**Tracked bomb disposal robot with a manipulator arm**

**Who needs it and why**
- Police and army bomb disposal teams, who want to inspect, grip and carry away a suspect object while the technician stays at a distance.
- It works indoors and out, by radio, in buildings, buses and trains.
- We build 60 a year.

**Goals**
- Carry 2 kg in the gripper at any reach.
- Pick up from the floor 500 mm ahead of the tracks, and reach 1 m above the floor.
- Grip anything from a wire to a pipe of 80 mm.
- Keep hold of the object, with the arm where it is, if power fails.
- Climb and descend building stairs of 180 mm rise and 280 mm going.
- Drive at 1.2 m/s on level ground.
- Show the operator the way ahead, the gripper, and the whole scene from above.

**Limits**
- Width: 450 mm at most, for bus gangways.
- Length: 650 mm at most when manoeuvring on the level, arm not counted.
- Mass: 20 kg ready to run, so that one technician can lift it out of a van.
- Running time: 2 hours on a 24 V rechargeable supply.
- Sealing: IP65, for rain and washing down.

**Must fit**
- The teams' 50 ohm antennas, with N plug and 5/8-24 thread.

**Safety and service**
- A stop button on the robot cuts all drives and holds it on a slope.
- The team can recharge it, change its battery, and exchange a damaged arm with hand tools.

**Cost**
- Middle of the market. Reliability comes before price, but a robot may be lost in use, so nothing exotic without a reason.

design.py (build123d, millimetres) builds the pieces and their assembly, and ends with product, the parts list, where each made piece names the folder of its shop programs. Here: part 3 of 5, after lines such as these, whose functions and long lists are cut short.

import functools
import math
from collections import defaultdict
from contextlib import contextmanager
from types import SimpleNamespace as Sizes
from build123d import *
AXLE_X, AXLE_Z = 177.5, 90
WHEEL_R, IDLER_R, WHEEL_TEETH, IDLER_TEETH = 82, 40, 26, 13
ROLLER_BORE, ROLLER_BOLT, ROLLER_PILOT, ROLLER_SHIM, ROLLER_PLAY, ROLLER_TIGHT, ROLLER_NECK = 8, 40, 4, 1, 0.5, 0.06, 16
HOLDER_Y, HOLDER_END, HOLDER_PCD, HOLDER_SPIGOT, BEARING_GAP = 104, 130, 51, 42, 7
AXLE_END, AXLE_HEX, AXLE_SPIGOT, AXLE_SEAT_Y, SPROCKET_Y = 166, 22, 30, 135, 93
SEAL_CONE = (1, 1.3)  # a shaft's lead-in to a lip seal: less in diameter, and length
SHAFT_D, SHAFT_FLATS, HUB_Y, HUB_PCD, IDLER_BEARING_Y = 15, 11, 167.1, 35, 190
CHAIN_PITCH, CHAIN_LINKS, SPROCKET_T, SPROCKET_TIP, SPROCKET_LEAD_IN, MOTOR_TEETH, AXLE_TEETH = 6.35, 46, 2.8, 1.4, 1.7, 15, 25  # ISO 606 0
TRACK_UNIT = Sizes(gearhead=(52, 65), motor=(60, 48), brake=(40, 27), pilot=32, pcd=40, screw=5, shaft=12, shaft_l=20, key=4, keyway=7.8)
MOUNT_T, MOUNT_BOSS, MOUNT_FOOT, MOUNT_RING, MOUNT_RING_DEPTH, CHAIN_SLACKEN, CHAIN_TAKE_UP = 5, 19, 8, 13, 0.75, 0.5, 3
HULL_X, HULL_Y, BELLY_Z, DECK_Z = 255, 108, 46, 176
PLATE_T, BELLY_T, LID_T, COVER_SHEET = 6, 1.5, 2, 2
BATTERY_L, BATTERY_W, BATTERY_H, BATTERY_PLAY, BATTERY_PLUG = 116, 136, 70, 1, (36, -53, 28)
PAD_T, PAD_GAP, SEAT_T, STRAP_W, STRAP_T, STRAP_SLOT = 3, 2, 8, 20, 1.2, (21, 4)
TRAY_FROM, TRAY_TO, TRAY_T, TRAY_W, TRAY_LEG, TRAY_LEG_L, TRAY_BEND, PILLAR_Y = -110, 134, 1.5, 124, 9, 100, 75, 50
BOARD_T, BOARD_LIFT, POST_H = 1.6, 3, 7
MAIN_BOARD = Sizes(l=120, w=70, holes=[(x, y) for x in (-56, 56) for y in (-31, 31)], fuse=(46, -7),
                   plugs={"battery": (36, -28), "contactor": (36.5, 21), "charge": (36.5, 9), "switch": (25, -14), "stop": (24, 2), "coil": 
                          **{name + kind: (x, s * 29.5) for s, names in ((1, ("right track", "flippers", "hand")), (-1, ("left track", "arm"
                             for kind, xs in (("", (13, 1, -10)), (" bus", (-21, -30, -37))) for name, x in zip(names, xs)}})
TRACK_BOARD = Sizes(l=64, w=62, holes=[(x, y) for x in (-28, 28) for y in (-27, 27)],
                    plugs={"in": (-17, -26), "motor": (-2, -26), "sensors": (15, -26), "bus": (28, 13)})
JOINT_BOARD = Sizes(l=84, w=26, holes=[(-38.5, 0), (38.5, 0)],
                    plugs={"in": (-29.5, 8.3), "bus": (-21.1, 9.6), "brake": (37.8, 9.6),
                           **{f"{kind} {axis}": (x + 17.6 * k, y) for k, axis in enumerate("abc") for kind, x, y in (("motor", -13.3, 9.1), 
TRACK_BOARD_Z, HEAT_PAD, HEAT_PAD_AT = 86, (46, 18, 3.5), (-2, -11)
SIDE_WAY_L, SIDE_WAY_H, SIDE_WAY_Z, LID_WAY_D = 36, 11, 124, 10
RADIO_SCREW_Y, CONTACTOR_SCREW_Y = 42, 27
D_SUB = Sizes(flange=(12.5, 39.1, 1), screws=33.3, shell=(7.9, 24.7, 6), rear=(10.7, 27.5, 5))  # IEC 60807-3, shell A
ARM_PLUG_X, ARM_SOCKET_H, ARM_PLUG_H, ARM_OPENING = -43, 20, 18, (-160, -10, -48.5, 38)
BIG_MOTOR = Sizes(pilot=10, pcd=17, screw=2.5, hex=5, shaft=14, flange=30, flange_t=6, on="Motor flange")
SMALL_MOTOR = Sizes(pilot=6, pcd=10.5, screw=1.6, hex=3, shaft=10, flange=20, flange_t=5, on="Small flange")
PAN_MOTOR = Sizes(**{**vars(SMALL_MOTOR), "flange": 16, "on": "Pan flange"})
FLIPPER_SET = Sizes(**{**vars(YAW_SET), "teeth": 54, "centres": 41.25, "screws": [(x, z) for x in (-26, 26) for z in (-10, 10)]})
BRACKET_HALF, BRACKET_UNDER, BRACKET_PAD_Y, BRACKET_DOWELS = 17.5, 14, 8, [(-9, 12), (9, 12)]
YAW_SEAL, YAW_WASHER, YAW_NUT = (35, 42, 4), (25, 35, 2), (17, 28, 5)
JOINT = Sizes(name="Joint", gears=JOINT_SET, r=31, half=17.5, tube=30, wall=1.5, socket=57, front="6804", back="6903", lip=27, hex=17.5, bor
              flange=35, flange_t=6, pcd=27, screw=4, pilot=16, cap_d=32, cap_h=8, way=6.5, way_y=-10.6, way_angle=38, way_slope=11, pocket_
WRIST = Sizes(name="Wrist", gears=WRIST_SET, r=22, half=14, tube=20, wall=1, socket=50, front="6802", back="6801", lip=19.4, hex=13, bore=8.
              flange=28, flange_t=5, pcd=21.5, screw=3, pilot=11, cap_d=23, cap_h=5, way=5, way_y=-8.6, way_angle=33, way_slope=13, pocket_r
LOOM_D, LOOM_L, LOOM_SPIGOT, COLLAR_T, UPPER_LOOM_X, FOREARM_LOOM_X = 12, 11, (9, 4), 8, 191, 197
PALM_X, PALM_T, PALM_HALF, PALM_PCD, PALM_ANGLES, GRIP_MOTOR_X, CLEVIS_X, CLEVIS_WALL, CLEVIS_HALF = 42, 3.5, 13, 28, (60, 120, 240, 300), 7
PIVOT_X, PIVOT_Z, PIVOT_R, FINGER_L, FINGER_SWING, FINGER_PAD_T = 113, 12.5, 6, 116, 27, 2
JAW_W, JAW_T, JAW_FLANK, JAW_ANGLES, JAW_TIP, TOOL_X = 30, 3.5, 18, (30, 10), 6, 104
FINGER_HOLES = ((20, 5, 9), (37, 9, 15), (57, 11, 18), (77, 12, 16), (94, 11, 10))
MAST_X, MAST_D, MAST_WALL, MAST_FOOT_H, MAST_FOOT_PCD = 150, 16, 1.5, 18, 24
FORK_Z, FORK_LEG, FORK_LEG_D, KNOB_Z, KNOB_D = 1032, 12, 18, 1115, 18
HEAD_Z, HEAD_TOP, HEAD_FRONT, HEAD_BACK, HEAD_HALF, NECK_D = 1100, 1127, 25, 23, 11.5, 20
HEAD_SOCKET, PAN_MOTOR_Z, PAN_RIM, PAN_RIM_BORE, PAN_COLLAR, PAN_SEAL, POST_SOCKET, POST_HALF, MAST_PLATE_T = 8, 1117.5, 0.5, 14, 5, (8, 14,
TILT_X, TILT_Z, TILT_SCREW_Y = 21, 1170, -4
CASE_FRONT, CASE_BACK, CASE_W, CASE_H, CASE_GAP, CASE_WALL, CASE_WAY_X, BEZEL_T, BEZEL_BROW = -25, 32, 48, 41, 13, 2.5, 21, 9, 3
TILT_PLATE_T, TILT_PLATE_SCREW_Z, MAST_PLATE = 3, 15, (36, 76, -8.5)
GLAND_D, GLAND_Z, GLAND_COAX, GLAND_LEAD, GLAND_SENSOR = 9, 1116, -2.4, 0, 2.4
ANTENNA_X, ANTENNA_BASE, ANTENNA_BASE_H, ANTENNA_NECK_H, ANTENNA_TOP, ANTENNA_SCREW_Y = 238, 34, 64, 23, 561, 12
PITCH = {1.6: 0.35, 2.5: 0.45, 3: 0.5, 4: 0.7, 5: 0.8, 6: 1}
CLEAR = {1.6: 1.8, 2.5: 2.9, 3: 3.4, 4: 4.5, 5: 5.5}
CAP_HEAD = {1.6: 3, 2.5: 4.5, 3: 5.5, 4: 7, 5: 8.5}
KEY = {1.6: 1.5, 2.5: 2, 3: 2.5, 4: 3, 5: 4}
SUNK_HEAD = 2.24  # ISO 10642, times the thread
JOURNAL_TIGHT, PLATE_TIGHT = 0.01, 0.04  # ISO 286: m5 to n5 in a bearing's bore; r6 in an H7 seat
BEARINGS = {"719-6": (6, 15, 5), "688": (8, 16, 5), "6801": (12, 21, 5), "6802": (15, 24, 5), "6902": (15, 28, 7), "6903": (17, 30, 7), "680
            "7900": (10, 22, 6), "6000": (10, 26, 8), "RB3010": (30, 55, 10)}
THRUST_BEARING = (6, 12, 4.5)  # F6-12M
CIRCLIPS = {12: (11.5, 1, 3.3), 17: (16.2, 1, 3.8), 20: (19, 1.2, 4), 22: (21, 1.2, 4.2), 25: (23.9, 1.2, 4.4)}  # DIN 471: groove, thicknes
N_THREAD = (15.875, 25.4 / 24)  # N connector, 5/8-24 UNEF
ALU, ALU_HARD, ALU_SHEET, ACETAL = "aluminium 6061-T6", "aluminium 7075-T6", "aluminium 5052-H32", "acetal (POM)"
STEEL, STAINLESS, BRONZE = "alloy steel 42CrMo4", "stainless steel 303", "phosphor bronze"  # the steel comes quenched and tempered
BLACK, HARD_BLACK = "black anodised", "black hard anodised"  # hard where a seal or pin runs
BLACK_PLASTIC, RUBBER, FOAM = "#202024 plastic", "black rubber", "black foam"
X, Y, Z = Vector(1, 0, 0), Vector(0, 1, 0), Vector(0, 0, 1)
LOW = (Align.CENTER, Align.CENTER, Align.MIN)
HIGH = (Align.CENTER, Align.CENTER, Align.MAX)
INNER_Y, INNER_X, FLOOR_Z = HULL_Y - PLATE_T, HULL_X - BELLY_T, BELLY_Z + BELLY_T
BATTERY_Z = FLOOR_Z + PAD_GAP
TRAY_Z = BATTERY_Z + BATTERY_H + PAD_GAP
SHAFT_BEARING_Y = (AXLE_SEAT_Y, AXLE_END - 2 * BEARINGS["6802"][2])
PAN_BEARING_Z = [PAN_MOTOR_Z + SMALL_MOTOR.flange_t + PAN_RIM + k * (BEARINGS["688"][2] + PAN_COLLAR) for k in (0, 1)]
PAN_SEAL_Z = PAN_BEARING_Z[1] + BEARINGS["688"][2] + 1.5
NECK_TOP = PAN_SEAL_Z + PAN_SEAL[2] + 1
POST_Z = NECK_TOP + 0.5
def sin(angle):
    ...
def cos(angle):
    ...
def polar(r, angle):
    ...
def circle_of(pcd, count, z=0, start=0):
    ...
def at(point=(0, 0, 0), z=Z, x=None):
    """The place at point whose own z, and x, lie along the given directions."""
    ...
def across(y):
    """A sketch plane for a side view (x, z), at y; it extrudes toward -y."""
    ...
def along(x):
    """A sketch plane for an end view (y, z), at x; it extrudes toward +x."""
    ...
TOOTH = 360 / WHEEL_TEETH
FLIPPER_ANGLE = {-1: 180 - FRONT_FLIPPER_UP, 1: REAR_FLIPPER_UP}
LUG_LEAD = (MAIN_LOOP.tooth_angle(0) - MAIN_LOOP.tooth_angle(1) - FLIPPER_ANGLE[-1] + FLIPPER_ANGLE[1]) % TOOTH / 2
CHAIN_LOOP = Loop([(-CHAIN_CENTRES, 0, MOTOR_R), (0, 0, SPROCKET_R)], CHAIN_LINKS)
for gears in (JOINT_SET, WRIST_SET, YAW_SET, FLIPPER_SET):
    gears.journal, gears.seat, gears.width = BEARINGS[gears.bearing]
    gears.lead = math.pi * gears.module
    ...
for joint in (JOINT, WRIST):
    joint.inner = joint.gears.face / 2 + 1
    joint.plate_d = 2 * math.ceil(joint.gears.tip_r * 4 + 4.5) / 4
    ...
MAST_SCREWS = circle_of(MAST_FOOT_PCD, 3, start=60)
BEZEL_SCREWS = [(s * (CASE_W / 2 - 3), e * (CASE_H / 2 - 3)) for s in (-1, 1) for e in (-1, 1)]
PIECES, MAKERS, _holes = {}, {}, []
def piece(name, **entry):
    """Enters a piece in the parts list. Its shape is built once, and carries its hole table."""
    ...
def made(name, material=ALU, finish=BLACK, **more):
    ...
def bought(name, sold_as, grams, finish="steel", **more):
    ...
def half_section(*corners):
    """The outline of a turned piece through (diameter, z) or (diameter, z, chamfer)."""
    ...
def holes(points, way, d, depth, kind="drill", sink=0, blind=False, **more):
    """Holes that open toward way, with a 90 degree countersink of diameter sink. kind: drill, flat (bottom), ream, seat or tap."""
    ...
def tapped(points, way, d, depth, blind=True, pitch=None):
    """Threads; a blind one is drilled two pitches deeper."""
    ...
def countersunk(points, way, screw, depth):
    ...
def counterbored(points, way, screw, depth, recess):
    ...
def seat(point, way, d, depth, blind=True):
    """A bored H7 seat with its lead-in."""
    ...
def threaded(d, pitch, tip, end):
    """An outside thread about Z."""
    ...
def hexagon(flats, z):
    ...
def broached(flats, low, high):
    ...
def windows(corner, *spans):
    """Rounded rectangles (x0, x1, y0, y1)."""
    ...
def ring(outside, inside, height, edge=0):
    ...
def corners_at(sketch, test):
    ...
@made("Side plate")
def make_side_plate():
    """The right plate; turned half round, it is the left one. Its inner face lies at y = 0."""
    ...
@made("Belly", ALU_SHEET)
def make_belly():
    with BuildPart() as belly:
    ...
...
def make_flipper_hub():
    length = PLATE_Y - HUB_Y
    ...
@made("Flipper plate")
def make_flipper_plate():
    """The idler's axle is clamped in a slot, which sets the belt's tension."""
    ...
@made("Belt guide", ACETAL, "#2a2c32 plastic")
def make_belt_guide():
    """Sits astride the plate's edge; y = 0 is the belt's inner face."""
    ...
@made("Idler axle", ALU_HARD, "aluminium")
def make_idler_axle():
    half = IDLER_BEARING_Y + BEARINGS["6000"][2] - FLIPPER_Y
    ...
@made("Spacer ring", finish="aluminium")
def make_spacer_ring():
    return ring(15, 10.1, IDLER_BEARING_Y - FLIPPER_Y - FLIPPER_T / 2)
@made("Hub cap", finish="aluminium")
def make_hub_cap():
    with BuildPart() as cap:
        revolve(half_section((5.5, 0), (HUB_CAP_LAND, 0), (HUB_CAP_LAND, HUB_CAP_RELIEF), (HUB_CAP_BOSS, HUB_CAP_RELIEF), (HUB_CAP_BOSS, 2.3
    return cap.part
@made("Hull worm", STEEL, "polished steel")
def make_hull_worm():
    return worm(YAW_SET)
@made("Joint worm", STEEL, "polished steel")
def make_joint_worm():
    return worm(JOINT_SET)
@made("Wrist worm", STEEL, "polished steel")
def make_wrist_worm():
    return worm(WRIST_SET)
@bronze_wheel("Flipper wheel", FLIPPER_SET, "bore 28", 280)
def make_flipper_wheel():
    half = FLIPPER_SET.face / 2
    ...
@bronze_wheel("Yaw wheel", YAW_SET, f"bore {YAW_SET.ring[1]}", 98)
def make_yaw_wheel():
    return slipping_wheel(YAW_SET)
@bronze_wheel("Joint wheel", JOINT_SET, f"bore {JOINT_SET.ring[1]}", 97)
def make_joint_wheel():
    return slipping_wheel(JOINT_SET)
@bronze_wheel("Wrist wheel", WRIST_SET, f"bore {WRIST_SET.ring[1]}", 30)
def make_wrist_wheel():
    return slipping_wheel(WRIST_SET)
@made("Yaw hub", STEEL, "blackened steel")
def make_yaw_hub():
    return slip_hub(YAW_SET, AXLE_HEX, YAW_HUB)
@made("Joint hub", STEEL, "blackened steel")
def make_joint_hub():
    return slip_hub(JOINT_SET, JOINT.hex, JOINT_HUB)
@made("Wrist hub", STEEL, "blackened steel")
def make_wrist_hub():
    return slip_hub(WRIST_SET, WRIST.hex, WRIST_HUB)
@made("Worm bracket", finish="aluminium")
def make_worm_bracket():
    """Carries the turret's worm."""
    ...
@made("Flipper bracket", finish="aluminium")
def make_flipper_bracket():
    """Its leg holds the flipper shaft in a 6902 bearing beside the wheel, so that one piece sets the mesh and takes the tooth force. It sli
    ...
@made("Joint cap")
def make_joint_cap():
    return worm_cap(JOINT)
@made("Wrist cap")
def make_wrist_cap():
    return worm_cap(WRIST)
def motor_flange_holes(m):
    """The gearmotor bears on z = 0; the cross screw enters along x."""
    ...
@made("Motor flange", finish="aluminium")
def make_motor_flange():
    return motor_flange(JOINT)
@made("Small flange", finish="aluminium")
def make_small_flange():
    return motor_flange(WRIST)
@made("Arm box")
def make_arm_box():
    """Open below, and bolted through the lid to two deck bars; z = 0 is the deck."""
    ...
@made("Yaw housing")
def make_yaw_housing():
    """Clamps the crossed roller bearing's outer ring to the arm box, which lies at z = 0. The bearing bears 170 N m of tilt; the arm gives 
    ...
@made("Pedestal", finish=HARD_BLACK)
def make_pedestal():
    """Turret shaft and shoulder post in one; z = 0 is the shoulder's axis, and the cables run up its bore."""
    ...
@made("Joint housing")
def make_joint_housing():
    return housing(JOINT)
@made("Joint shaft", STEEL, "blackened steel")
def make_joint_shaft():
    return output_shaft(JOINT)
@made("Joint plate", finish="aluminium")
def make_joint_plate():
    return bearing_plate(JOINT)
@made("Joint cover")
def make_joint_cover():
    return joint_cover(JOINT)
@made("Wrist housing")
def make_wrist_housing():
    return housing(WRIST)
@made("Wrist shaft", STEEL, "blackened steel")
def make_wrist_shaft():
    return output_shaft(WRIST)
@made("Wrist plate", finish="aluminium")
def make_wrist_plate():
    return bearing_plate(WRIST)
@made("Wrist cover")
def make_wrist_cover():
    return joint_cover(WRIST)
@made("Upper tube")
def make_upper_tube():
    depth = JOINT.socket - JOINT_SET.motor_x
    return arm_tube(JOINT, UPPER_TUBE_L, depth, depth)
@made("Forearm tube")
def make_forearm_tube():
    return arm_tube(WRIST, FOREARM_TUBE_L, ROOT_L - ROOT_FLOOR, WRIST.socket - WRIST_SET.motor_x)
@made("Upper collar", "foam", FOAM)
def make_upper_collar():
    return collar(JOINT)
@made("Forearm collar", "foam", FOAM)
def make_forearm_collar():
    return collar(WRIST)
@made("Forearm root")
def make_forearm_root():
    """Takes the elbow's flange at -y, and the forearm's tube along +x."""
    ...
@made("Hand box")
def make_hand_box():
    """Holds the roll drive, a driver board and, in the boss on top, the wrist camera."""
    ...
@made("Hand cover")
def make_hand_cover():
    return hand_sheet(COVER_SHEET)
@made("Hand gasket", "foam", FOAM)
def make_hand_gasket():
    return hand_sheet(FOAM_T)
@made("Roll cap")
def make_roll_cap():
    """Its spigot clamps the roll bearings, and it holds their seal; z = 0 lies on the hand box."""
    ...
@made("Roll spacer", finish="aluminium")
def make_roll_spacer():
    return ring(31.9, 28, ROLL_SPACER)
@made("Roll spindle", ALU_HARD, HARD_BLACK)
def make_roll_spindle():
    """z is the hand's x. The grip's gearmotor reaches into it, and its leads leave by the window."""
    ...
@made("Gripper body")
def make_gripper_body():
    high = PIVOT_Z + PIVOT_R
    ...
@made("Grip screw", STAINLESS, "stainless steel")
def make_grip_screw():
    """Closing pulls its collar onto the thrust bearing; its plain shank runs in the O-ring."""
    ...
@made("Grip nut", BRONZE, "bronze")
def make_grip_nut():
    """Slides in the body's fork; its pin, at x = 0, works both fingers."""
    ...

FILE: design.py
# The jaw's face from the tip inward: a flat for small things, and a V that hooks behind a pipe of up to 90 and keeps it from turning.
JAW = [Vector(FINGER_L - x, FINGER_PAD_T - PIVOT_Z) for x in (0, JAW_TIP)]
JAW.append(JAW[1] + polar(JAW_FLANK, 180 - JAW_ANGLES[0]))
JAW.append(JAW[2] + polar(JAW_FLANK, 180 + JAW_ANGLES[1]))


@made("Finger", ALU_HARD, HARD_BLACK)
def make_finger():
    """Drawn shut, about its pivot; y points away from the other finger. The slotted lever takes a quarter of the thickness."""
    half, lever = CLEVIS_HALF - 0.1, -90 - FINGER_SWING / 2
    with BuildPart() as finger:
        with BuildSketch() as side:
            with BuildLine():
                heel, throat = polar(PIVOT_R, 105), polar(PIVOT_R, -85)
                ThreePointArc(heel, (-PIVOT_R, 0), throat)
                ThreePointArc(throat, (40, -3), JAW[-1])
                Polyline(*reversed(JAW), (FINGER_L, 11))
                ThreePointArc((FINGER_L, 11), (60, 25), heel)
            make_face()
            fillet(corners_at(side, lambda x, y: x > FINGER_L - 1 and y > 0), 14)
        extrude(amount=half, both=True)
        with BuildSketch():
            Polygon(*JAW, *[p + Y * JAW_T for p in reversed(JAW)], align=None)
        extrude(amount=JAW_W / 2, both=True)
        with BuildSketch(Plane.XY.offset(0.2)):
            with PolarLocations(PIVOT_Z / 2 + 0.3, 1, lever):
                SlotCenterToCenter(PIVOT_Z + 0.6, 9)
            with PolarLocations(PIVOT_Z + 0.2, 1, lever):
                SlotCenterToCenter(1, 4.06, mode=Mode.SUBTRACT)
        extrude(amount=3.4)
        holes([(0, 0, half)], Z, 5.03, 2 * half, "ream")
        for x, y, d in FINGER_HOLES:
            holes([(x, y, half)], Z, d, 2 * half)
    return finger.part


def jaw_pad(length):
    with BuildPart() as pad:
        with BuildSketch():
            RectangleRounded(length, JAW_W - 1, 2)
        extrude(amount=FINGER_PAD_T)
    return pad.part


@made("Finger pad", "rubber NBR", RUBBER)
def make_finger_pad():
    return jaw_pad(JAW_FLANK - 1.6)


@made("Tip pad", "rubber NBR", RUBBER)
def make_tip_pad():
    return jaw_pad(JAW_TIP)


# ================================================================ Mast and antenna


@made("Mast foot")
def make_mast_foot():
    with BuildPart() as foot:
        revolve(half_section((10, 0), (31, 0), (31, 7), (21, 12), (21, MAST_FOOT_H, 0.5), (MAST_D + 0.1, MAST_FOOT_H, 0.4), (MAST_D + 0.1, 2), (10, 2)), Axis.Z)
        tapped(MAST_SCREWS, -Z, 3, 6)
    return foot.part


@made("Mast plate", finish="aluminium")
def make_mast_plate():
    """Backs the lid under the mast, up to the deck bar."""
    length, width, middle = MAST_PLATE
    with BuildPart() as plate:
        with BuildSketch():
            with Locations((middle, 0)):
                RectangleRounded(length, width, 4)
            Circle(7, mode=Mode.SUBTRACT)
        extrude(amount=MAST_PLATE_T)
        holes([p + Z * MAST_PLATE_T for p in MAST_SCREWS], Z, CLEAR[3], MAST_PLATE_T)
    return plate.part


MAST_TUBE_L = FORK_Z + 14 - DECK_Z - 2


@made("Mast tube")
def make_mast_tube():
    return ring(MAST_D, MAST_D - 2 * MAST_WALL, MAST_TUBE_L)


FORK_LEGS = [(e * FORK_LEG, 0) for e in (-1, 1)]


@made("Mast fork", "PA12", BLACK_PLASTIC)
def make_mast_fork():
    """Two hollow legs: the pan gearmotor hangs free in the front one, the camera's cables rise in the rear one. z = 0 is its lower end."""
    top, bridge = HEAD_Z + HEAD_SOCKET - FORK_Z, 11
    with BuildPart() as fork:
        Cylinder(11, bridge + 2, align=LOW)
        with BuildSketch(Plane.XY.offset(bridge)):
            SlotCenterToCenter(2 * FORK_LEG, FORK_LEG_D)
        extrude(amount=12)
        with BuildSketch(Plane.XY.offset(bridge)):
            with Locations(*FORK_LEGS):
                Circle(FORK_LEG_D / 2)
        extrude(amount=top - bridge)
        holes([(0, 0, 0)], -Z, MAST_D + 0.2, 14)
        with BuildSketch(Plane.XY.offset(14)):  # cable way
            SlotCenterToCenter(2 * FORK_LEG, 10)
        extrude(amount=7, mode=Mode.SUBTRACT)
        holes([(-FORK_LEG, 0, top)], Z, MOTOR_D["Pan"] + 0.8, top - 24)
        holes([(x, y, top) for x, y in FORK_LEGS], Z, GLAND_D, top - 15)
    return fork.part


@made("Pan housing")
def make_pan_housing():
    """Joins the fork's legs. Seal, bearings and motor flange go into seats that are bored from its underside, z = 0."""
    top, neck, seal, bearing = (z - HEAD_Z for z in (HEAD_TOP, NECK_TOP, PAN_SEAL_Z + PAN_SEAL[2], PAN_BEARING_Z[1] + BEARINGS["688"][2]))
    with BuildPart() as head:
        extrude(windows(5, (-HEAD_FRONT, HEAD_BACK, -HEAD_HALF, HEAD_HALF)), top)
        with Locations(FORK_LEGS[0]):
            Cylinder(NECK_D / 2, neck, align=LOW)
        holes(FORK_LEGS, -Z, FORK_LEG_D + 0.4, HEAD_SOCKET, "milled")
        seat((-FORK_LEG, 0, HEAD_SOCKET), -Z, BEARINGS["688"][1], bearing - HEAD_SOCKET)
        seat((-FORK_LEG, 0, bearing), -Z, PAN_SEAL[1], seal - bearing)
        holes([(-FORK_LEG, 0, neck)], Z, PAN_SEAL[0] + 1, neck - seal)
        holes([(FORK_LEG, 0, 0)], -Z, 15, top - 5, "milled")
        holes([(FORK_LEG, HEAD_HALF, GLAND_Z - HEAD_Z)], Y, GLAND_D, 6)  # the cables leave below the camera's sweep
        countersunk([(-FORK_LEG, HEAD_HALF, PAN_MOTOR_Z + PAN_MOTOR.flange_t / 2 - HEAD_Z)], Y, 3, HEAD_HALF - PAN_MOTOR.flange / 2 + 0.5)
        tapped([(-HEAD_FRONT, 0, KNOB_Z - HEAD_Z)], -X, 5, 6, blind=False)
    return head.part


@made("Pan flange", finish="aluminium")
def make_pan_flange():
    """Its rim holds the pan bearings up in their seat."""
    m, d = PAN_MOTOR, PAN_MOTOR.flange - 0.04
    with BuildPart() as flange:
        revolve(half_section((m.pilot + 0.05, 0), (d, 0, 0.3), (d, m.flange_t + PAN_RIM, 0.2), (PAN_RIM_BORE, m.flange_t + PAN_RIM), (PAN_RIM_BORE, m.flange_t), (m.pilot + 0.05, m.flange_t)), Axis.Z)
        motor_flange_holes(m)
    return flange.part


@made("Pan spindle", STAINLESS, "stainless steel")
def make_pan_spindle():
    """Its collar lies between two 688 bearings; z = 0 is the lower one's face, where the gearmotor's hexagon enters."""
    (d, _, width), post = BEARINGS["688"], POST_Z - PAN_BEARING_Z[0]
    top = post + POST_SOCKET - 1
    with BuildPart() as spindle:
        revolve(half_section((0, 0), (d, 0, 0.3), (d, width), (d + 2, width), (d + 2, width + PAN_COLLAR), (d, width + PAN_COLLAR), (d, top - SEAL_CONE[1]), (d - SEAL_CONE[0], top), (0, top)), Axis.Z)
        holes([(0, 0, 0)], -Z, PAN_MOTOR.hex, 7, sink=1.2 * PAN_MOTOR.hex, blind=True)
        broached(PAN_MOTOR.hex + 0.02, 0, 5)
        tapped([(0, d / 2, post + POST_SOCKET / 2)], Y, 3, d, blind=False)
    return spindle.part


@made("Pan post")
def make_pan_post():
    """A cross screw holds it on the pan spindle; its head holds the tilt shaft. z = 0 is its lower end."""
    axis = TILT_Z - POST_Z
    with BuildPart() as post:
        with BuildSketch(across(POST_HALF)) as side:
            Polygon((-7, 0), (7, 0), (7, axis - 12), (TILT_X + 8, axis - 8), (TILT_X + 8, axis + 8), (-7, axis + 8), align=None)
            fillet(corners_at(side, lambda x, z: z > 1), 6.5)
        extrude(amount=2 * POST_HALF)
        holes([(0, 0, 0)], -Z, PAN_SEAL[0] + 0.02, POST_SOCKET, "ream", sink=PAN_SEAL[0] + 0.8, blind=True)
        holes([(TILT_X, -POST_HALF, axis)], -Y, 5.8, 2 * POST_HALF)
        countersunk([(0, POST_HALF, POST_SOCKET / 2)], Y, 3, POST_HALF - PAN_SEAL[0] / 2 + 0.5)
        tapped([(TILT_X, TILT_SCREW_Y, axis + 8)], Z, 3, 6.5, blind=False)
    return post.part


@made("Camera case")
def make_camera_case():
    """About the tilt axis; y = 0 is its middle, and the tilt gearmotor comes in through the wall at +y."""
    with BuildPart() as case:
        with BuildSketch(along(CASE_FRONT)):
            RectangleRounded(CASE_W, CASE_H, 3)
        extrude(amount=CASE_BACK - CASE_FRONT)
        with BuildSketch(along(CASE_FRONT)):
            with Locations((-0.5, 0)):
                RectangleRounded(CASE_W - 2 * CASE_WALL - 1, CASE_H - 2 * CASE_WALL, 8.5)
        extrude(amount=CASE_BACK - CASE_FRONT, mode=Mode.SUBTRACT)
        for x, way in ((CASE_FRONT, -X), (CASE_BACK, X)):
            tapped([(x, y, z) for y, z in BEZEL_SCREWS], way, 2.5, 7)
        holes([(0, CASE_W / 2, 0)], Y, MOTOR_D["Tilt"] + 0.5, CASE_WALL + 2, "milled")
        tapped([(0, CASE_W / 2, e * TILT_PLATE_SCREW_Z) for e in (-1, 1)], Y, 2.5, 7.5, blind=False)
        holes([(CASE_WAY_X, CASE_W / 2, 0)], Y, GLAND_D, CASE_WALL + 1)  # cable way
    return case.part


@made("Camera cover")
def make_camera_cover():
    with BuildPart() as cover:
        with BuildSketch():
            RectangleRounded(CASE_W + 2, CASE_H + 2, 4)
        extrude(amount=COVER_SHEET)
        holes([(y, z, COVER_SHEET) for y, z in BEZEL_SCREWS], Z, CLEAR[2.5], COVER_SHEET)
    return cover.part

@made("Tilt plate")
def make_tilt_plate():
    """Holds the tilt gearmotor on the case's wall."""
    with BuildPart() as plate:
        with BuildSketch():
            RectangleRounded(2 * TILT_PLATE_SCREW_Z + 7, 28, 9)
        extrude(amount=TILT_PLATE_T)
        holes([(0, 0, TILT_PLATE_T)], Z, BIG_MOTOR.pilot + 0.2, TILT_PLATE_T)
        holes(circle_of(BIG_MOTOR.pcd, 2, TILT_PLATE_T, 90) + circle_of(2 * TILT_PLATE_SCREW_Z, 2, TILT_PLATE_T), Z, CLEAR[2.5], TILT_PLATE_T)
    return plate.part


@made("Camera bezel")
def make_camera_bezel():
    with BuildPart() as bezel:
        with BuildSketch():
            with Locations((0, -BEZEL_BROW / 2)):
                RectangleRounded(CASE_W + 3, CASE_H + 3 + BEZEL_BROW, 4.5)
        extrude(amount=BEZEL_T)
        with BuildSketch(Plane.XY.offset(BEZEL_T - 4)):
            RectangleRounded(32, 30, 8.5)
        extrude(amount=4, mode=Mode.SUBTRACT)
        tapped([(0, 0, BEZEL_T - 4)], Z, 16, BEZEL_T - 4, blind=False, pitch=1)
        counterbored([(y, z, BEZEL_T) for y, z in BEZEL_SCREWS], Z, 2.5, BEZEL_T, 4)
    return bezel.part


@made("Antenna base")
def make_antenna_base():
    with BuildPart() as base:
        with BuildSketch() as section:
            Rectangle(ANTENNA_BASE, ANTENNA_BASE)
            chamfer(section.vertices(), 4)
        extrude(amount=ANTENNA_BASE_H)
        holes([(0, 0, 0)], -Z, 15, ANTENNA_BASE_H)
        with BuildSketch():
            SlotOverall(ANTENNA_BASE - 6, 17)
        extrude(amount=ANTENNA_BASE_H - 14, mode=Mode.SUBTRACT)
        tapped([(0, 0, ANTENNA_BASE_H)], Z, 16, 14, blind=False, pitch=1)
        tapped([(0, s * ANTENNA_SCREW_Y, 0) for s in (-1, 1)], -Z, 4, 9.5)
    return base.part


@made("Antenna neck")
def make_antenna_neck():
    ribs = [corner for z in (5, 10, 15) for corner in ((25, z), (22, z), (22, z + 2), (25, z + 2))]
    with BuildPart() as neck:
        revolve(half_section((9, -10), (16, -10, 0.7), (16, -2), (14.4, -2), (14.4, 0), (25, 0), *ribs, (25, ANTENNA_NECK_H, 1), (9, ANTENNA_NECK_H)), Axis.Z)
        threaded(16, 1, -10, -2)
        tapped([(0, 0, ANTENNA_NECK_H)], Z, N_THREAD[0], 10, pitch=N_THREAD[1])
    return neck.part


# ================================================================ Circuit boards


def board(sizes, pegs=(), peg_d=0):
    with BuildPart() as laminate:
        with BuildSketch():
            RectangleRounded(sizes.l, sizes.w, 2)
        extrude(amount=BOARD_T)
        holes([(x, y, BOARD_T) for x, y in sizes.holes], Z, 3.2, BOARD_T)
        for x, y in pegs:
            holes([(x, y, BOARD_T)], Z, peg_d, BOARD_T)
    return laminate.part


@made("Main board", "FR4", "green")
def make_main_board():
    return board(MAIN_BOARD, [MAIN_BOARD.fuse], 2.4)


@made("Track board", "FR4", "green")
def make_track_board():
    return board(TRACK_BOARD)


@made("Joint board", "FR4", "green")
def make_joint_board():
    return board(JOINT_BOARD)


# ================================================================ Bought parts, drawn simply


def make_screw(standard, m, length):
    head = {"ISO4762": (CAP_HEAD.get(m), m), "ISO7380": (1.9 * m, 0.55 * m), "TAPPING": (5.5, 2.4), "ISO10642": (SUNK_HEAD * m, 0), "ISO4026": (m, 0)}[standard]
    d, height = head
    crown = {"ISO4762": [(m, 0), (d, 0), (d, height, 0.1 * m)], "ISO10642": [(m, (m - d) / 2), (d, 0)], "ISO4026": [(m, 0)]}.get(standard, [(m, 0), (d, 0), (d, 0.3 * height), (0.8 * d, 0.7 * height), (0.5 * d, height)])
    with BuildPart() as screw:
        revolve(half_section((0, -length), (m, -length, 0.12 * m), *crown, (0, height)), Axis.Z)
        key = KEY[m] if standard == "ISO4762" else m / 2 if standard == "ISO4026" else 0.62 * m
        extrude(hexagon(key, height), -0.42 * m, mode=Mode.SUBTRACT)
    return screw.part


def screw_named(kind, m, length):
    standard = {"Cap": "ISO4762", "Button": "ISO7380", "Sunk": "ISO10642", "Set": "ISO4026", "Tapping": "TAPPING"}[kind]
    size = f"{'' if kind == 'Tapping' else 'M'}{m}x{length}"
    name = f"{kind} screw {size}"
    if name not in PIECES:
        piece(name, bought=f"{standard} {size}", finish="blackened steel")(lambda: make_screw(standard, m, length))
    return name


def plain_ring(name, sold_as, grams, outside, inside, height, finish="steel", **more):
    bought(name, sold_as, grams, finish, **more)(lambda: ring(outside, inside, height))


def make_bearing_ring(size, outer):
    bore, outside, width = BEARINGS[size]
    race = bore + 0.32 * (outside - bore)
    return ring(outside, race + 0.5, width, 0.3) if outer else ring(race, bore, width)


def make_circlip(d):
    groove, thickness, lug = CIRCLIPS[d]
    with BuildPart() as clip:
        with BuildSketch():
            Circle(groove / 2 + 0.6 * lug)
            with Locations(*[(math.sqrt((groove / 2 + lug / 2) ** 2 - (1 + lug / 2) ** 2), s * (1 + lug / 2)) for s in (-1, 1)]):
                Circle(lug / 2)
                Circle(0.85, mode=Mode.SUBTRACT)
            Circle(groove / 2, mode=Mode.SUBTRACT)
            Rectangle(d, 2.2, align=(Align.MIN, Align.CENTER), mode=Mode.SUBTRACT)
        extrude(amount=thickness)
    return clip.part


def make_dowel(d, length):
    with BuildPart() as pin:
        revolve(half_section((0, 0), (d, 0, 0.1 * d), (d, length, 0.1 * d), (0, length)), Axis.Z)
    return pin.part


def make_o_ring(bore):
    with BuildPart() as cord:
        Torus(bore / 2 + 0.5, 0.5)
    return cord.part


def make_nut(flats, m, height, pitch):
    with BuildPart() as nut:
        extrude(hexagon(flats, 0), height)
        tapped([(0, 0, height)], Z, m, height, blind=False, pitch=pitch)
    return nut.part


def make_motor_case(m, d, length):
    """Gearhead, motor and encoder behind the face z = 0."""
    with BuildPart() as case:
        revolve(half_section((0, -length), (d - 1, -length, 0.5), (d - 1, -0.45 * length), (d, -0.45 * length), (d, 0, 0.3), (m.pilot, 0), (m.pilot, 1.5), (0, 1.5)), Axis.Z)
        holes([(0, 0, 1.5)], Z, 1.2 * m.hex + 0.05, 9.6)
        tapped(circle_of(m.pcd, 2, start=90), Z, m.screw, 2.6 * m.screw + 0.5, blind=False)
    return case.part


def make_motor_shaft(m):
    with BuildPart() as shaft:
        revolve(half_section((0, -8), (1.2 * m.hex, -8), (1.2 * m.hex, 1.6), (0, 1.6)), Axis.Z)
        extrude(hexagon(m.hex - 0.03, 1.6), m.shaft - 1.6)
    return shaft.part


def gearmotor(name, sold_as, grams, m, d, length):
    shaft, MOTOR_D[name], MOTOR_L[name] = 4.2 if m is BIG_MOTOR else 1.3, d, length
    bought(f"{name} motor", sold_as, grams - shaft, "dark grey paint")(lambda: make_motor_case(m, d, length))
    bought(f"{name} output", sold_as, shaft)(lambda: make_motor_shaft(m))


MOTOR_D, MOTOR_L = {}, {"Track": TRACK_UNIT.gearhead[1] + TRACK_UNIT.motor[1] + TRACK_UNIT.brake[1]}
TRACK_MOTOR = "flat brushless motor 60 mm, 24 V 200 W 4000 rpm, 0.53 N m, with planetary gearhead 52 mm 15:1 for 630 N across its keyed shaft 12, Hall sensors and power-off brake"
CLUTCH = "friction torque limiter 60 N m, set to 50, bore 15, with disc spring nut"
ANTENNA = "glass fibre omnidirectional antenna 50 ohm with N plug"
gearmotor("Flipper", "DC motor 26 mm, 24 V 60 W 9500 rpm, with planetary gearhead 35:1, hexagon shaft 5", 270, BIG_MOTOR, 26, 84)
gearmotor("Shoulder", "DC motor 22 mm, 24 V 40 W 10000 rpm, with planetary gearhead 100:1, hexagon shaft 5", 180, BIG_MOTOR, 22, 92)
gearmotor("Elbow", "DC motor 22 mm, 24 V 25 W 8000 rpm, with planetary gearhead 53:1, hexagon shaft 5", 145, BIG_MOTOR, 22, 80)
gearmotor("Arm", "DC motor 22 mm, 24 V 25 W 8000 rpm, with planetary gearhead 44:1, hexagon shaft 5", 130, BIG_MOTOR, 22, 74)
gearmotor("Roll", "DC motor 22 mm, 24 V 5 W 4000 rpm, with planetary gearhead 400:1, absolute encoder and power-off brake that holds 8 N m at the hexagon shaft 5", 115, BIG_MOTOR, 22, 66)
gearmotor("Wrist", "DC motor 14 mm, 24 V 14 W 16000 rpm, with planetary gearhead 56:1, hexagon shaft 3", 50, SMALL_MOTOR, 14, 60)
gearmotor("Grip", "DC motor 16 mm, 24 V 6 W 11500 rpm, with high-power planetary gearhead 150:1 and encoder, hexagon shaft 3", 62, SMALL_MOTOR, 16, 64)
gearmotor("Pan", "DC motor 14 mm, 24 V 2 W 6000 rpm, with planetary gearhead 600:1 and absolute encoder, hexagon shaft 3", 45, SMALL_MOTOR, 14, 60)
gearmotor("Tilt", "flat DC motor 22 mm, 24 V 2 W 4000 rpm, with planetary gearhead 200:1 and absolute encoder, sealed hexagon shaft 5", 70, BIG_MOTOR, 22, 40)
SPECIAL_BEARINGS = {"7900": ("angular contact ball bearing 7900A 10x22x6", 9), "719-6": ("angular contact ball bearing 719/6 AC 6x15x5", 4), "RB3010": ("crossed roller bearing RB3010 30x55x10", 120),
                    "688": ("sealed stainless ball bearing S688-2RS 8x16x5", 3.6)}
for size in BEARINGS:
    for name, share in (("outer", 2 / 3), ("inner", 1 / 3)):
        sold = {"bought": SPECIAL_BEARINGS[size][0], "grams": round(share * SPECIAL_BEARINGS[size][1], 1), "finish": "steel"} if size in SPECIAL_BEARINGS else {"bought": f"BEARING {size}"}
        piece(f"Bearing {size} {name}", **sold)(functools.partial(make_bearing_ring, size, name == "outer"))
plain_ring("Thrust bearing outer", "thrust ball bearing F6-12M 6x12x4.5", 1, THRUST_BEARING[1], THRUST_BEARING[0] + 0.2, THRUST_BEARING[2] / 2)
plain_ring("Thrust bearing inner", "thrust ball bearing F6-12M 6x12x4.5", 1, THRUST_BEARING[1] - 0.2, THRUST_BEARING[0], THRUST_BEARING[2] / 2 - 0.03)
for size in CIRCLIPS:
    bought(f"Circlip {size}", f"circlip DIN 471 {size}", size**2 / 320, "blackened steel", flexible=True, material="spring steel")(functools.partial(make_circlip, size))
for size in ((3, 8), (3, 12), (4, 12), (5, 26)):
    piece("Dowel {}x{}".format(*size), bought="ISO2338 {}x{}".format(*size))(functools.partial(make_dowel, *size))
bought("Grip pin", "hardened dowel pin ISO 8734 4x12", 1.2)(lambda: make_dowel(4 + JOURNAL_TIGHT, 12))
for joint in (JOINT, WRIST):
    (size, outside, _), (hub_d, ring_d, ring_w) = BEARINGS[joint.back], joint.gears.ring
    shim = round(size + 0.3 * (outside - size))
    piece(f"{joint.name} O-ring", bought=f"ORING {round(joint.plate_d - 1.6)}x1")(functools.partial(make_o_ring, round(joint.plate_d - 1.6)))
    plain_ring(f"{joint.name} seal", f"shaft seal NBR {joint.land}x{joint.seal}x3", 1, joint.seal, joint.land, 3, RUBBER, material="rubber NBR")
    plain_ring(f"Hub washer {size}", f"hardened washer {size}x{ring_d + 2}x1", round(((ring_d + 2) ** 2 - size**2) / 162, 1), ring_d + 2, size + 0.05, 1)
    plain_ring(f"Tolerance ring {hub_d}", f"tolerance ring {hub_d}x{ring_d}x{ring_w} as torque limiter, slips at {joint.gears.slips} N m", round(hub_d * ring_w / 100, 1), ring_d + 0.04, hub_d - 0.04, ring_w,
               material="spring steel")
    plain_ring(f"Shim {size}", f"shim ring {size}x{shim}x1", 0.7, shim, size + 0.05, 1)
    plain_ring(f"Magnet ring {size}", f"magnetic encoder ring {size}x{size + 6}x2", 1.5, size + 6, size + 0.04, 2, "dark grey plastic")
plain_ring("Pan seal", "shaft seal NBR {}x{}x{}".format(*PAN_SEAL), 0.8, PAN_SEAL[1], PAN_SEAL[0], PAN_SEAL[2], RUBBER, material="rubber NBR")
piece("Mount O-ring", bought=f"ORING {MOUNT_RING}x1")(lambda: make_o_ring(MOUNT_RING))
piece("Grip O-ring", bought="ORING 6x1")(lambda: make_o_ring(6))
plain_ring("Magnet ring 25", "magnetic encoder ring 15x25x2", 2.5, 25, 15.04, 2, "dark grey plastic")
plain_ring("Magnet ring 40", "magnetic encoder ring 40x47x4", 7, 47, 40.04, 4, "dark grey plastic")
plain_ring("Axle seal", "shaft seal NBR 28x35x4", 3, 35, 28, 4, RUBBER, material="rubber NBR")
plain_ring("Yaw seal", "shaft seal NBR 35x42x4", 4, YAW_SEAL[1], YAW_SEAL[0], YAW_SEAL[2], RUBBER, material="rubber NBR")
plain_ring("Yaw washer", "supporting ring DIN 988 25x35x2", 7, YAW_WASHER[1], YAW_WASHER[0] + 0.1, YAW_WASHER[2])
plain_ring("Shaft seal", "shaft seal NBR 15x24x5", 2.5, BEARINGS["6802"][1], SHAFT_D, BEARINGS["6802"][2], RUBBER, material="rubber NBR")
plain_ring("Thrust washer", "polymer thrust washer 15x28x1", 0.6, 28, SHAFT_D + 0.2, 1, "beige plastic", material=ACETAL)
plain_ring("Board spacer", "nylon spacer 3.2x6x3", 0.1, 6, 3.2, BOARD_LIFT, "white plastic", material="PA6")
plain_ring("Roller shim", "stainless shim ring 8x10x1", 0.2, 10, ROLLER_BORE + 0.05, ROLLER_SHIM)
plain_ring("Axle washer", "washer ISO 7093 5", 1.5, 15, 5.3, 1.2)
piece("Washer M5", bought="ISO7089 M5")(lambda: ring(10, 5.3, 1))
bought("Board post", "brass hexagon spacer M3 x 7, tapped through", 1.1, "brass")(lambda: make_nut(5.5, 3, POST_H, 0.5))
piece("Standoff", bought="STANDOFF M3x6")(lambda: ring(4.2, 3, 6))
piece("Socket standoff", bought=f"STANDOFF M3x{ARM_SOCKET_H}")(lambda: ring(4.2, 3, ARM_SOCKET_H))
bought("Panel nut", "panel nut M16x1, 19 across flats", 2)(lambda: make_nut(19, 16, 3, 1))


@bought("Yaw nut", "self-locking slotted nut M17x1, size KM3", 13)
def make_yaw_nut():
    thread, d, height = YAW_NUT
    with BuildPart() as nut:
        with BuildSketch():
            Circle(d / 2)
            with PolarLocations(d / 2, 4):
                Rectangle(4, 4, mode=Mode.SUBTRACT)
        extrude(amount=height)
        tapped([(0, 0, height)], Z, thread, height, blind=False, pitch=1)
    return nut.part


@piece("Stud", bought="STUD M4x10")
def make_stud():
    with BuildPart() as stud:
        revolve(half_section((0, 0), (4, 0), (4, 10, 0.45), (0, 10)), Axis.Z)
    return stud.part


@piece("Clinch nut", bought="CLINCH M3")
def make_clinch_nut():
    with BuildPart() as nut:
        revolve(half_section((3, -0.9), (4.2, -0.9), (4.2, 0), (6.3, 0), (6.3, 1.5), (3, 1.5)), Axis.Z)
    return nut.part


@bought("Blind nut", "blind self-clinching nut M3 for hole 4.2", 1)
def make_blind_nut():
    with BuildPart() as nut:
        revolve(half_section((0, -1.4), (4.2, -1.4), (4.2, 0), (6.3, 0), (6.3, 2), (4.2, 2), (4.2, 6.5, 0.5), (0, 6.5)), Axis.Z)
        tapped([(0, 0, -1.4)], -Z, 3, 6)
    return nut.part


def grommet(length, width, wall):
    """Lines a round or oblong hole; its flange bears on z = 0."""
    def outline(grow):
        with BuildSketch() as sketch:
            SlotOverall(length + grow, width + grow) if length > width else Circle((width + grow) / 2)
        return sketch.sketch

    with BuildPart() as bush:
        extrude(outline(0), -wall)
        extrude(outline(2.5), 1)
        extrude(outline(-1.6), wall, both=True, mode=Mode.SUBTRACT)
    return bush.part


bought("Side grommet", "oblong rubber grommet for slot 36 x 11, wall 6", 0.7, RUBBER, material="rubber EPDM")(lambda: grommet(SIDE_WAY_L, SIDE_WAY_H, PLATE_T))
bought("Lid grommet", "rubber grommet for hole 10, wall 2", 0.15, RUBBER, material="rubber EPDM")(lambda: grommet(LID_WAY_D, LID_WAY_D, LID_T))


@bought("Heat pad", "self-adhesive silicone thermal gap pad 3 W/mK, 46 x 18 x 3.5", 8, "grey rubber", material="silicone")
def make_heat_pad():
    with BuildPart() as pad:
        Box(*HEAT_PAD, align=LOW)
    return pad.part


@bought("Cable gland", "slit sealing grommet IP67 for hole 9, laid round three cables 2, 1.1 and 1", 0.4, RUBBER, material="rubber EPDM")
def make_cable_gland():
    with BuildPart() as gland:
        revolve(half_section((0, -4), (GLAND_D, -4, 0.4), (GLAND_D, 0), (GLAND_D + 3, 0), (GLAND_D + 3, 1, 0.4), (0, 1)), Axis.Z)
        for x, d in ((GLAND_COAX, 1.1), (GLAND_LEAD, 2), (GLAND_SENSOR, 1)):
            holes([(x, 0, 1)], Z, d, 5)
    return gland.part


@bought("Mast vent", "membrane vent M5 IP67 with domed cap 18", 2, "black plastic")
def make_mast_vent():
    with BuildPart() as vent:
        revolve(half_section((0, -5), (5, -5, 0.4), (5, 0), (11, 0), (11, 2), (KNOB_D, 2, 0.6), (KNOB_D, 9), (0, 9)), Axis.Z)
        fillet(vent.faces().sort_by(Axis.Z)[-1].edges(), 5)
        threaded(5, PITCH[5], -5, 0)
    return vent.part


def loom_half(socket):
    """The two halves meet at z = 0."""
    with BuildPart() as half:
        Cylinder(LOOM_D / 2, LOOM_L, align=HIGH if socket else LOW)
        Cylinder(LOOM_SPIGOT[0] / 2, LOOM_SPIGOT[1], align=HIGH, mode=Mode.SUBTRACT if socket else Mode.ADD)
    return half.part


for kind in ("socket", "plug"):
    bought(f"Loom {kind}", f"keyed, latching in-line {kind} 12 mm, ten click-in crimp contacts 3 A and one coaxial", 2, "black plastic")(functools.partial(loom_half, kind == "socket"))


@bought("Pillar", "aluminium hexagon spacer M4 x 74, tapped at both ends", 8, "aluminium")
def make_pillar():
    with BuildPart() as pillar:
        extrude(hexagon(7, 0), TRAY_Z - FLOOR_Z)
        tapped([(0, 0, 0)], -Z, 4, 10, blind=False)
        tapped([(0, 0, TRAY_Z - FLOOR_Z)], Z, 4, 10, blind=False)
    return pillar.part


@bought("Track motor", TRACK_MOTOR, 1055, "dark grey paint")
def make_track_motor():
    """Gearhead (620 g), motor (360 g) and brake (100 g) behind the face z = 0."""
    unit, face = TRACK_UNIT, 0
    with BuildPart() as case:
        for d, length in (unit.gearhead, unit.motor, unit.brake):
            with Locations((0, 0, face)):
                Cylinder(d / 2, length, align=HIGH)
            face -= length
        Cylinder(unit.pilot / 2 - 0.01, 1.5, align=LOW)
        holes([(0, 0, 1.5)], Z, unit.shaft + 0.05, 9.6)
        tapped(circle_of(unit.pcd, 4), Z, unit.screw, 10, blind=False)
    return case.part


@bought("Track output", TRACK_MOTOR, 25)
def make_track_output():
    unit = TRACK_UNIT
    with BuildPart() as shaft:
        revolve(half_section((0, -8), (unit.shaft, -8), (unit.shaft, unit.shaft_l, 0.5), (0, unit.shaft_l)), Axis.Z)
        with Locations((0, 0, unit.shaft_l - 1)):
            Box(unit.keyway - 0.3, unit.key - 0.02, 12, align=(Align.MIN, Align.CENTER, Align.MAX))  # DIN 6885 key 4 x 4 x 12
    return shaft.part


@bought("Chain", "roller chain ISO 606 04C, 46 links", 42, "blackened steel")
def make_chain():
    with BuildPart() as chain:
        for z in (-3, 1.6):
            with BuildSketch(Plane.XY.offset(z)):
                add(CHAIN_LOOP.face(2.8))
                add(CHAIN_LOOP.face(-2.8), mode=Mode.SUBTRACT)
            extrude(amount=1.4)
        with Locations(*CHAIN_LOOP.places()):
            Cylinder(1.65, 3.2)
    return chain.part


@bought("Key", "parallel key DIN 6885 A 5x5x25", 4.7)
def make_key():
    with BuildPart() as key:
        with BuildSketch():
            SlotOverall(25, 5)
        extrude(amount=5)
    return key.part


@bought("Clutch hub", CLUTCH, 110)
def make_clutch_hub():
    half = FLIPPER_SET.face / 2
    with BuildPart() as hub:
        revolve(half_section((SHAFT_D, -half - 12), (28, -half - 12, 0.8), (28, half), (48, half), (48, half + 7, 0.5), (SHAFT_D, half + 7)), Axis.Z)
        Box(5.02, 9.8, 50, align=(Align.CENTER, Align.MIN, Align.CENTER), mode=Mode.SUBTRACT)
        threaded(28, 1.5, -half - 12, -half)
        tapped([(0, -24, half + 3.5)], -Y, 4, 17, blind=False)
    return hub.part


@bought("Clutch nut", "disc spring nut and pressure pad M28x1.5 of the torque limiter", 55)
def make_clutch_nut():
    with BuildPart() as nut:
        revolve(half_section((0, 0), (48, 0), (48, 4), (40, 4), (40, 11, 0.5), (0, 11)), Axis.Z)
        tapped([(0, 0, 11)], Z, 28, 11, blind=False, pitch=1.5)
        tapped([(24, 0, 2)], X, 3, 10.5, blind=False)
    return nut.part


@bought("Read head", "absolute magnetic encoder read head 3.3 V, PWM output", 1, "green plastic")
def make_read_head():
    with BuildPart() as head:
        Box(11, 4, 2.5, align=LOW)
    return head.part


@bought("Battery", "lithium-ion pack 7S 24 V 15.6 Ah with protection circuit, thermistor, pull tab and recessed XT60 socket", 2100, "blue plastic")
def make_battery():
    with BuildPart() as pack:
        with BuildSketch():
            RectangleRounded(BATTERY_L, BATTERY_W, 9)
        extrude(amount=BATTERY_H)
        with Locations(BATTERY_PLUG):
            Box(26, 30, BATTERY_PLUG[2], align=HIGH, mode=Mode.SUBTRACT)
        with Locations((0, BATTERY_W / 2 - 15, 0)):
            Box(60, STRAP_W, STRAP_T, align=HIGH)  # the pull tab, folded flat
    return pack.part


@bought("Battery strap", "hook-and-loop cinch strap 20 x 450, 500 N", 9, "black fabric", material="fabric", flexible=True)
def make_battery_strap():
    """Runs through the tray's slots and round the pack, which stays up when the hatch is off; z = 0 is the pack's underside."""
    height = TRAY_Z + TRAY_T - BATTERY_Z
    with BuildPart() as strap:
        with BuildSketch(Plane.XZ):
            with Locations((0, height / 2)):
                RectangleRounded(BATTERY_L + 2 * STRAP_T, height + 2 * STRAP_T, STRAP_T)
                Rectangle(BATTERY_L, height, mode=Mode.SUBTRACT)
        extrude(amount=STRAP_W / 2, both=True)
    return strap.part


def eared_box(length, width, height, screw_y):
    with BuildPart() as unit:
        with BuildSketch():
            RectangleRounded(length, width, 3)
        extrude(amount=height)
        with BuildSketch():
            SlotCenterToCenter(2 * screw_y, 8, rotation=90)
        extrude(amount=3)
        holes([(0, s * screw_y, 3) for s in (-1, 1)], Z, CLEAR[3], 3)
    return unit.part


@bought("Radio", "COFDM video and data radio with three camera inputs, 12 V 10 W", 130, "aluminium")
def make_radio():
    return eared_box(48, 74, 22, RADIO_SCREW_Y)


@bought("Contactor", "DC contactor 24 V coil 2 W, 50 A", 90, "black plastic")
def make_contactor():
    return eared_box(36, 44, 32, CONTACTOR_SCREW_Y)


def d_shell(width, length, z):
    """The keyed outline of a D-sub's shell."""
    with BuildSketch(Plane.XY.offset(z)) as shell:
        Trapezoid(length, width, 80, rotation=90)
        fillet(shell.vertices(), 2.5)
    return shell.sketch


@bought("Arm socket", "D-sub socket 11W1, ten crimp contacts 7.5 A and one coaxial", 9)
def make_arm_socket():
    """Its flange bears on z = 0."""
    (width, length, flange), (*shell, height), (*rear, depth) = D_SUB.flange, D_SUB.shell, D_SUB.rear
    with BuildPart() as socket:
        with BuildSketch():
            RectangleRounded(width, length, 1)
        extrude(amount=flange)
        extrude(d_shell(*shell, flange), height)
        extrude(d_shell(*rear, -depth), depth)
        holes(circle_of(D_SUB.screws, 2, flange, 90), Z, 3.1, flange)
    return socket.part


@bought("Arm plug", "D-sub plug 11W1 in a latching side-entry hood, ten crimp contacts 7.5 A and one coaxial", 13, "black plastic")
def make_arm_plug():
    with BuildPart() as plug:
        with BuildSketch():
            RectangleRounded(15, 27, 2)
        extrude(amount=ARM_PLUG_H)
        extrude(d_shell(*D_SUB.shell[:2], 0), D_SUB.shell[2], mode=Mode.SUBTRACT)
    return plug.part


def panel_part(length, *front):
    """A sealed part for a 16 mm hole; its flange bears on z = 0."""
    with BuildPart() as unit:
        revolve(half_section((0, -length), (14, -length), (14, -11), (16, -11), (16, 0), *front), Axis.Z)
        threaded(16, 1, -11, 0)
    return unit.part


bought("Camera", "sealed bullet camera M16x1, 12 V 1 W", 12, "black plastic")(lambda: panel_part(17, (19, 0), (19, 3, 0.5), (13, 3), (11, 1.5), (0, 2.2)))

bought("Main switch", "latching push switch 16 mm IP67, 36 V 5 A", 14)(lambda: panel_part(28, (19, 0), (19, 1.5, 0.5), (13, 1.5), (13, 3), (0, 3)))
bought("Stop button", "emergency stop button 16 mm IP65, 1 NC, 30 V 3 A", 18, "red plastic")(lambda: panel_part(28, (19, 0), (19, 7), (28, 7), (28, 16, 3), (0, 16)))
bought("Charge socket", "capped circular socket 16 mm IP67, 4 pins, 10 A", 16, "black plastic")(lambda: panel_part(20, (20, 0), (20, 12, 1.5), (0, 12)))
bought("Vent", "membrane vent M16x1 IP67", 3, "black plastic")(lambda: panel_part(13, (19, 0), (19, 6, 1.5), (0, 6)))


@bought("Antenna jack", "N bulkhead jack 50 ohm, 5/8-24", 28)
def make_antenna_jack():
    d, pitch = N_THREAD
    with BuildPart() as jack:
        revolve(half_section((0, -8), (d, -8, 0.6), (d, 0), (24, 0), (24, 3, 0.5), (d, 3), (d, 13, 0.6), (0, 13)), Axis.Z)
        threaded(d, pitch, -8, 0)
        threaded(d, pitch, 13, 3)
    return jack.part


@bought("Antenna plug", ANTENNA, 40)
def make_antenna_plug():
    with BuildPart() as plug:
        revolve(half_section((0, 4), (25, 4, 1), (25, 11, 0.5), (22, 11), (22, 14), (25, 14, 0.5), (25, 22, 1), (0, 22)), Axis.Z)
        tapped([(0, 0, 4)], -Z, N_THREAD[0], 9, blind=False, pitch=N_THREAD[1])
    return plug.part


@bought("Antenna", ANTENNA, 70, "#e4e5ea plastic")
def make_antenna():
    top = ANTENNA_TOP - DECK_Z - ANTENNA_BASE_H - ANTENNA_NECK_H
    with BuildPart() as rod:
        revolve(half_section((0, 22), (20, 22), (20, top - 12), (21, top - 12), (21, top, 2), (0, top)), Axis.Z)
    return rod.part


# ================================================================ Assembly, in the order of work

# Bearings (all greased; the deep groove ones 2RS), seals and dowels are drawn at their nominal sizes and listed as pressed.
# Their seats are H7 and their shafts k6, the long flipper shafts j5; shoulders, caps and clips hold the rings, and retaining compound the dowels
# Holders, flanges, caps and tube sockets are laid in flange sealant, and every thread gets a sealing thread locker; neither is listed
SEALANT = "glue"
places, bodies, joins, joints, couples, loops, drives, order = defaultdict(list), {"hull": []}, [], [], [], [], [], []
_lists, CLEAR_OF_ALL = [order], 450


def toward(frame, way=Z):
    return (frame * Pos(way)).position - frame.position


def spot(frame, point):
    return (frame * Pos(Vector(point))).position


def copy(name, body, place):
    places[name].append(place)
    bodies.setdefault(body, []).append(f"{name}-{len(places[name])}")
    return bodies[body][-1]


def step(copies, way, **how):
    first = not _lists[-1]
    _lists[-1].append({"put": copies} if first else {"put": copies, **how} if way is None else {"put": copies, "from": tuple(way), "travel": CLEAR_OF_ALL, **how})


def fit(name, body, place, way=Z, to=None, join="press", **how):
    """Puts a copy in from the side way, which is given in its own axes, and joins it to another."""
    new = copy(name, body, place)
    step([new], way and toward(place, way), **how)
    if to:
        joins.append([new, to, join])
    return new


def fit_all(name, body, frame, points, way, to=None, join="press", come=Z, **how):
    new = [copy(name, body, frame * at(point, way)) for point in points]
    step(new, toward(frame * at(z=way), come), **how)
    joins.extend([each, to, join] for each in new if to)
    return new


def screws(kind, m, length, body, frame, points, way, **how):
    return fit_all(screw_named(kind, m, length), body, frame, points, way, **how)


@contextmanager
def group(way, **how):
    """What is fitted within is built aside, and then brought in from the side way."""
    _lists.append([])
    yield
    steps = _lists.pop()
    name = f"{steps[0].get('group') or steps[0]['put'][0]} group"
    _lists[-1].append({"group": name, "steps": steps})
    step([f"@{name}"], way, **how)


def bearing(size, place, way, outer_body, housing_copy, inner_body):
    rings = copy(f"Bearing {size} outer", outer_body, place), copy(f"Bearing {size} inner", inner_body, place)
    step(list(rings), toward(place, way))
    joins.append([rings[0], housing_copy, "press"])
    return rings[1]


def seated(shaft, *inner_rings):
    joins.extend([each, shaft, "press"] for each in inner_rings)


def hinge(name, on, moves, place, way=Z, **more):
    joints.append({"name": name, "type": "hinge", "on": on, "moves": moves, "at": tuple(place.position), "axis": tuple(toward(place, way)), **more})


# Ratings are at the joint, after the losses: 0.74 to 0.85 in a gearhead (0.6 from 400:1), 0.46 in a worm, which locks itself.
#   Tracks     15 x 25/15 = 25:1      Flippers  35 x 54 = 1890:1     Yaw   44 x 36 = 1584:1     Shoulder  100 x 30 = 3000:1     Elbow  53 x 30 = 1590:1
#   Wrist      56 x 38 = 2128:1       Roll      400:1                Grip  150:1 and M5 x 0.8, which gives 66 N at the pads
# Peak is what the driver's current limit allows each motor, for two seconds.
def drive(joint, motor, rated, peak, speed, **more):
    drives.append({"joint": joint, "by": motor, "rated": rated, "peak": peak, "speed": speed, **more})


def motor_unit(name, body, place, rotor_body, rotor_place, way=-Z, **how):
    unit = [copy(f"{name} motor", body, place), copy(f"{name} output", rotor_body, rotor_place)]
    step(unit, way and toward(place, way), **how)
    return unit


def flanged_motor(name, m, body, frame, x, half, rotor_body, rotor_place, way):
    """A gearmotor on its flange, its shaft along way on the frame's X; the cross screw holds the flange in its socket."""
    place = frame * at((x, 0, 0), way, -Y)
    with group(toward(frame, -way)):
        fit(m.on, body, place)
        unit = motor_unit(name, body, place, rotor_body, place * Rot(0, 0, math.degrees(math.atan2(*tuple(toward(place.inverse() * rotor_place, X))[1::-1]))))
        screws("Cap", m.screw, 8 if m is BIG_MOTOR else 5, body, place, circle_of(m.pcd, 2, m.flange_t / 2, 90), Z)
    screws("Sunk", 3, 8, body, place, [(half, 0, m.flange_t / 2)], X)
    return unit


def near_worm_bearing(name, g, body, frame, case):
    return bearing(g.bearing, frame * at((g.span, 0, 0), X), -Z, body, case, f"{name} worm")


def worm_drive(name, g, body, frame, case, near, wheel_place, worm_piece, cap_piece, motor_name, half, screwed):
    """The worm on the frame's X, turned to suit the wheel below it, with its outer bearing, cap and gearmotor."""
    tooth = toward(frame.inverse() * wheel_place, X)
    place = frame * at(z=X, x=-Z) * Rot(0, 0, -g.teeth * math.degrees(math.atan2(tooth.X, tooth.Z)))
    rotor = f"{name} worm"
    screw = fit(worm_piece, rotor, place, -Z, **({"lead": g.lead, "at": tuple(frame.position), "travel": 2 * g.stack + 12} if screwed else {}))
    seated(screw, near, bearing(g.bearing, frame * at((-g.span, 0, 0), -X), Z, body, case, rotor))
    fit(cap_piece, body, frame * at((g.mouth, 0, 0), -X))
    unit = flanged_motor(motor_name, g.motor, body, frame, g.motor_x, half, rotor, place, -X)
    hinge(rotor, body, rotor, frame, X)
    return screw, unit


def bracket_read_head(frame, bracket, way):
    fit("Read head", "hull", frame * at((0, -13.5, -BRACKET_UNDER), -Z, X), way, bracket, "glue")


def fix_bracket(g, frame, wall):
    """Two dowels place the bracket, and four screws hold it."""
    fit_all("Dowel 3x12", "hull", frame, [(x, BRACKET_HALF - PLATE_T, z) for x, z in BRACKET_DOWELS], Y, wall)
    screws("Sunk", 4, 12, "hull", frame, [(x, BRACKET_HALF + PLATE_T, z) for x, z in g.screws], Y)


def slip_wheel(name, g, body, place, way):
    """A worm wheel, pressed over its tolerance ring onto its hub."""
    with group(toward(place, way)):
        hub = fit(f"{name} hub", body, place)
        spring = fit(f"Tolerance ring {g.ring[0]}", body, place * Pos(0, 0, -g.ring[2] / 2), -Z, hub)
        return fit(f"{name} wheel", body, place, -Z, spring)


def geared(name, wheel, screw, ratio):
    couples.append({"follows": f"{name} worm", "drive": name, "ratio": ratio, "between": [screw, wheel]})


def bearing_pair(place, turning):
    """A holder with its seal, two bearings and their spacer, filled from the spigot's side."""
    with group(toward(place)):
        holder = fit("Bearing holder", "hull", place)
        width = BEARINGS["6805"][2]
        fit("Axle seal", "hull", place * Pos(0, 0, 2 * width + BEARING_GAP), -Z, holder)
        far = bearing("6805", place * Pos(0, 0, width + BEARING_GAP), -Z, "hull", holder, turning)
        fit("Bearing spacer", "hull", place * Pos(0, 0, width), -Z)
        return far, bearing("6805", place, -Z, "hull", holder, turning)


def spun(end, side, station, angle=0):
    """A place on an axle, z pointing outward, x at that angle as seen from the left."""
    return at((end * AXLE_X, side * station, AXLE_Z), Y * side, (cos(angle), 0, sin(angle)))


SIDES, ENDS = {1: "right", -1: "left"}, {-1: "front", 1: "rear"}
SIDE_FRAME = {1: Rot(0, 0, 0), -1: Rot(0, 0, 180)}
part = {}


def wheel_angle(end, side):
    """A main wheel's angle: its pockets take the lugs, and a driven axle's sprocket takes the chain's rollers."""
    choices = [FLIPPER_ANGLE[end] - end * LUG_LEAD + k * TOOTH for k in range(WHEEL_TEETH)]
    return min(choices, key=lambda angle: sprocket_angle(angle, side)[0]) if end == side else choices[0]


def sprocket_angle(axle_angle, side):
    roller, pitch = 90 + side * (CHAIN_LOOP.tooth_angle(1) - 90), 360 / AXLE_TEETH
    return min((abs((axle_angle + turn - roller + pitch / 2) % pitch - pitch / 2), axle_angle + turn) for turn in range(0, 360, 60))


def axle_name(end, side):
    return f"{SIDES[side]} track" if end == side else f"{SIDES[side]} idle axle"


def build_axle(end, side):
    body, angle = axle_name(end, side), wheel_angle(end, side)
    place = spun(end, side, HOLDER_Y)
    rings = bearing_pair(place, body)
    screws("Cap", 4, 10, "hull", place, circle_of(HOLDER_PCD, 4, 8, 45), Z)
    clip_y, clip = (SPROCKET_Y, AXLE_HEX) if end == side else (HOLDER_Y, 25)
    with group(Y * side):
        shaft = part["axle", end, side] = fit("Drive axle" if end == side else "Idle axle", body, spun(end, side, HOLDER_Y, angle))
        flippers, (near, far) = f"{ENDS[end]} flippers", (spun(end, side, station) for station in SHAFT_BEARING_Y)
        inner = bearing("6802", near, Z, body, shaft, flippers)
        fit("Shaft spacer", body, near * Pos(0, 0, BEARINGS["6802"][2]))
        part["shaft rings", end, side] = inner, bearing("6802", far, Z, body, shaft, flippers)
    seated(shaft, *rings)
    if end == side:
        part["sprocket", side] = fit("Axle sprocket", body, spun(end, side, SPROCKET_Y, sprocket_angle(angle, side)[1]), -Z)
    fit(f"Circlip {clip}", body, spun(end, side, clip_y - CIRCLIPS[clip][1], angle + 30), -Z, shaft, "snap")
    hinge(body, "hull", body, place, Z * -side)


def build_rollers(side, kind, axle_piece, xs, floor, z):
    frame = SIDE_FRAME[side]
    fit_all("Roller shim", "hull", frame, [(x, floor + ROLLER_PILOT, z) for x in xs], Y)
    for k, x in enumerate(xs):
        body, (near, far) = f"{SIDES[side]} {kind.lower()} {k + 1}", (frame * at((x, station, z), Y) for station in roller_bearings(floor))
        with group(Y * side):
            spool = fit(kind, body, near)
            bearing("688", near, -Z, body, spool, "hull")
            fit("Roller spacer", "hull", near * Pos(0, 0, BEARINGS["688"][2]))
            bearing("688", far, Z, body, spool, "hull")
        part.setdefault(("rollers", side), []).append((body, spool))
        hinge(body, "hull", body, near, Z * -side)
    fit_all(axle_piece, "hull", frame, [(x, floor, z) for x in xs], Y)
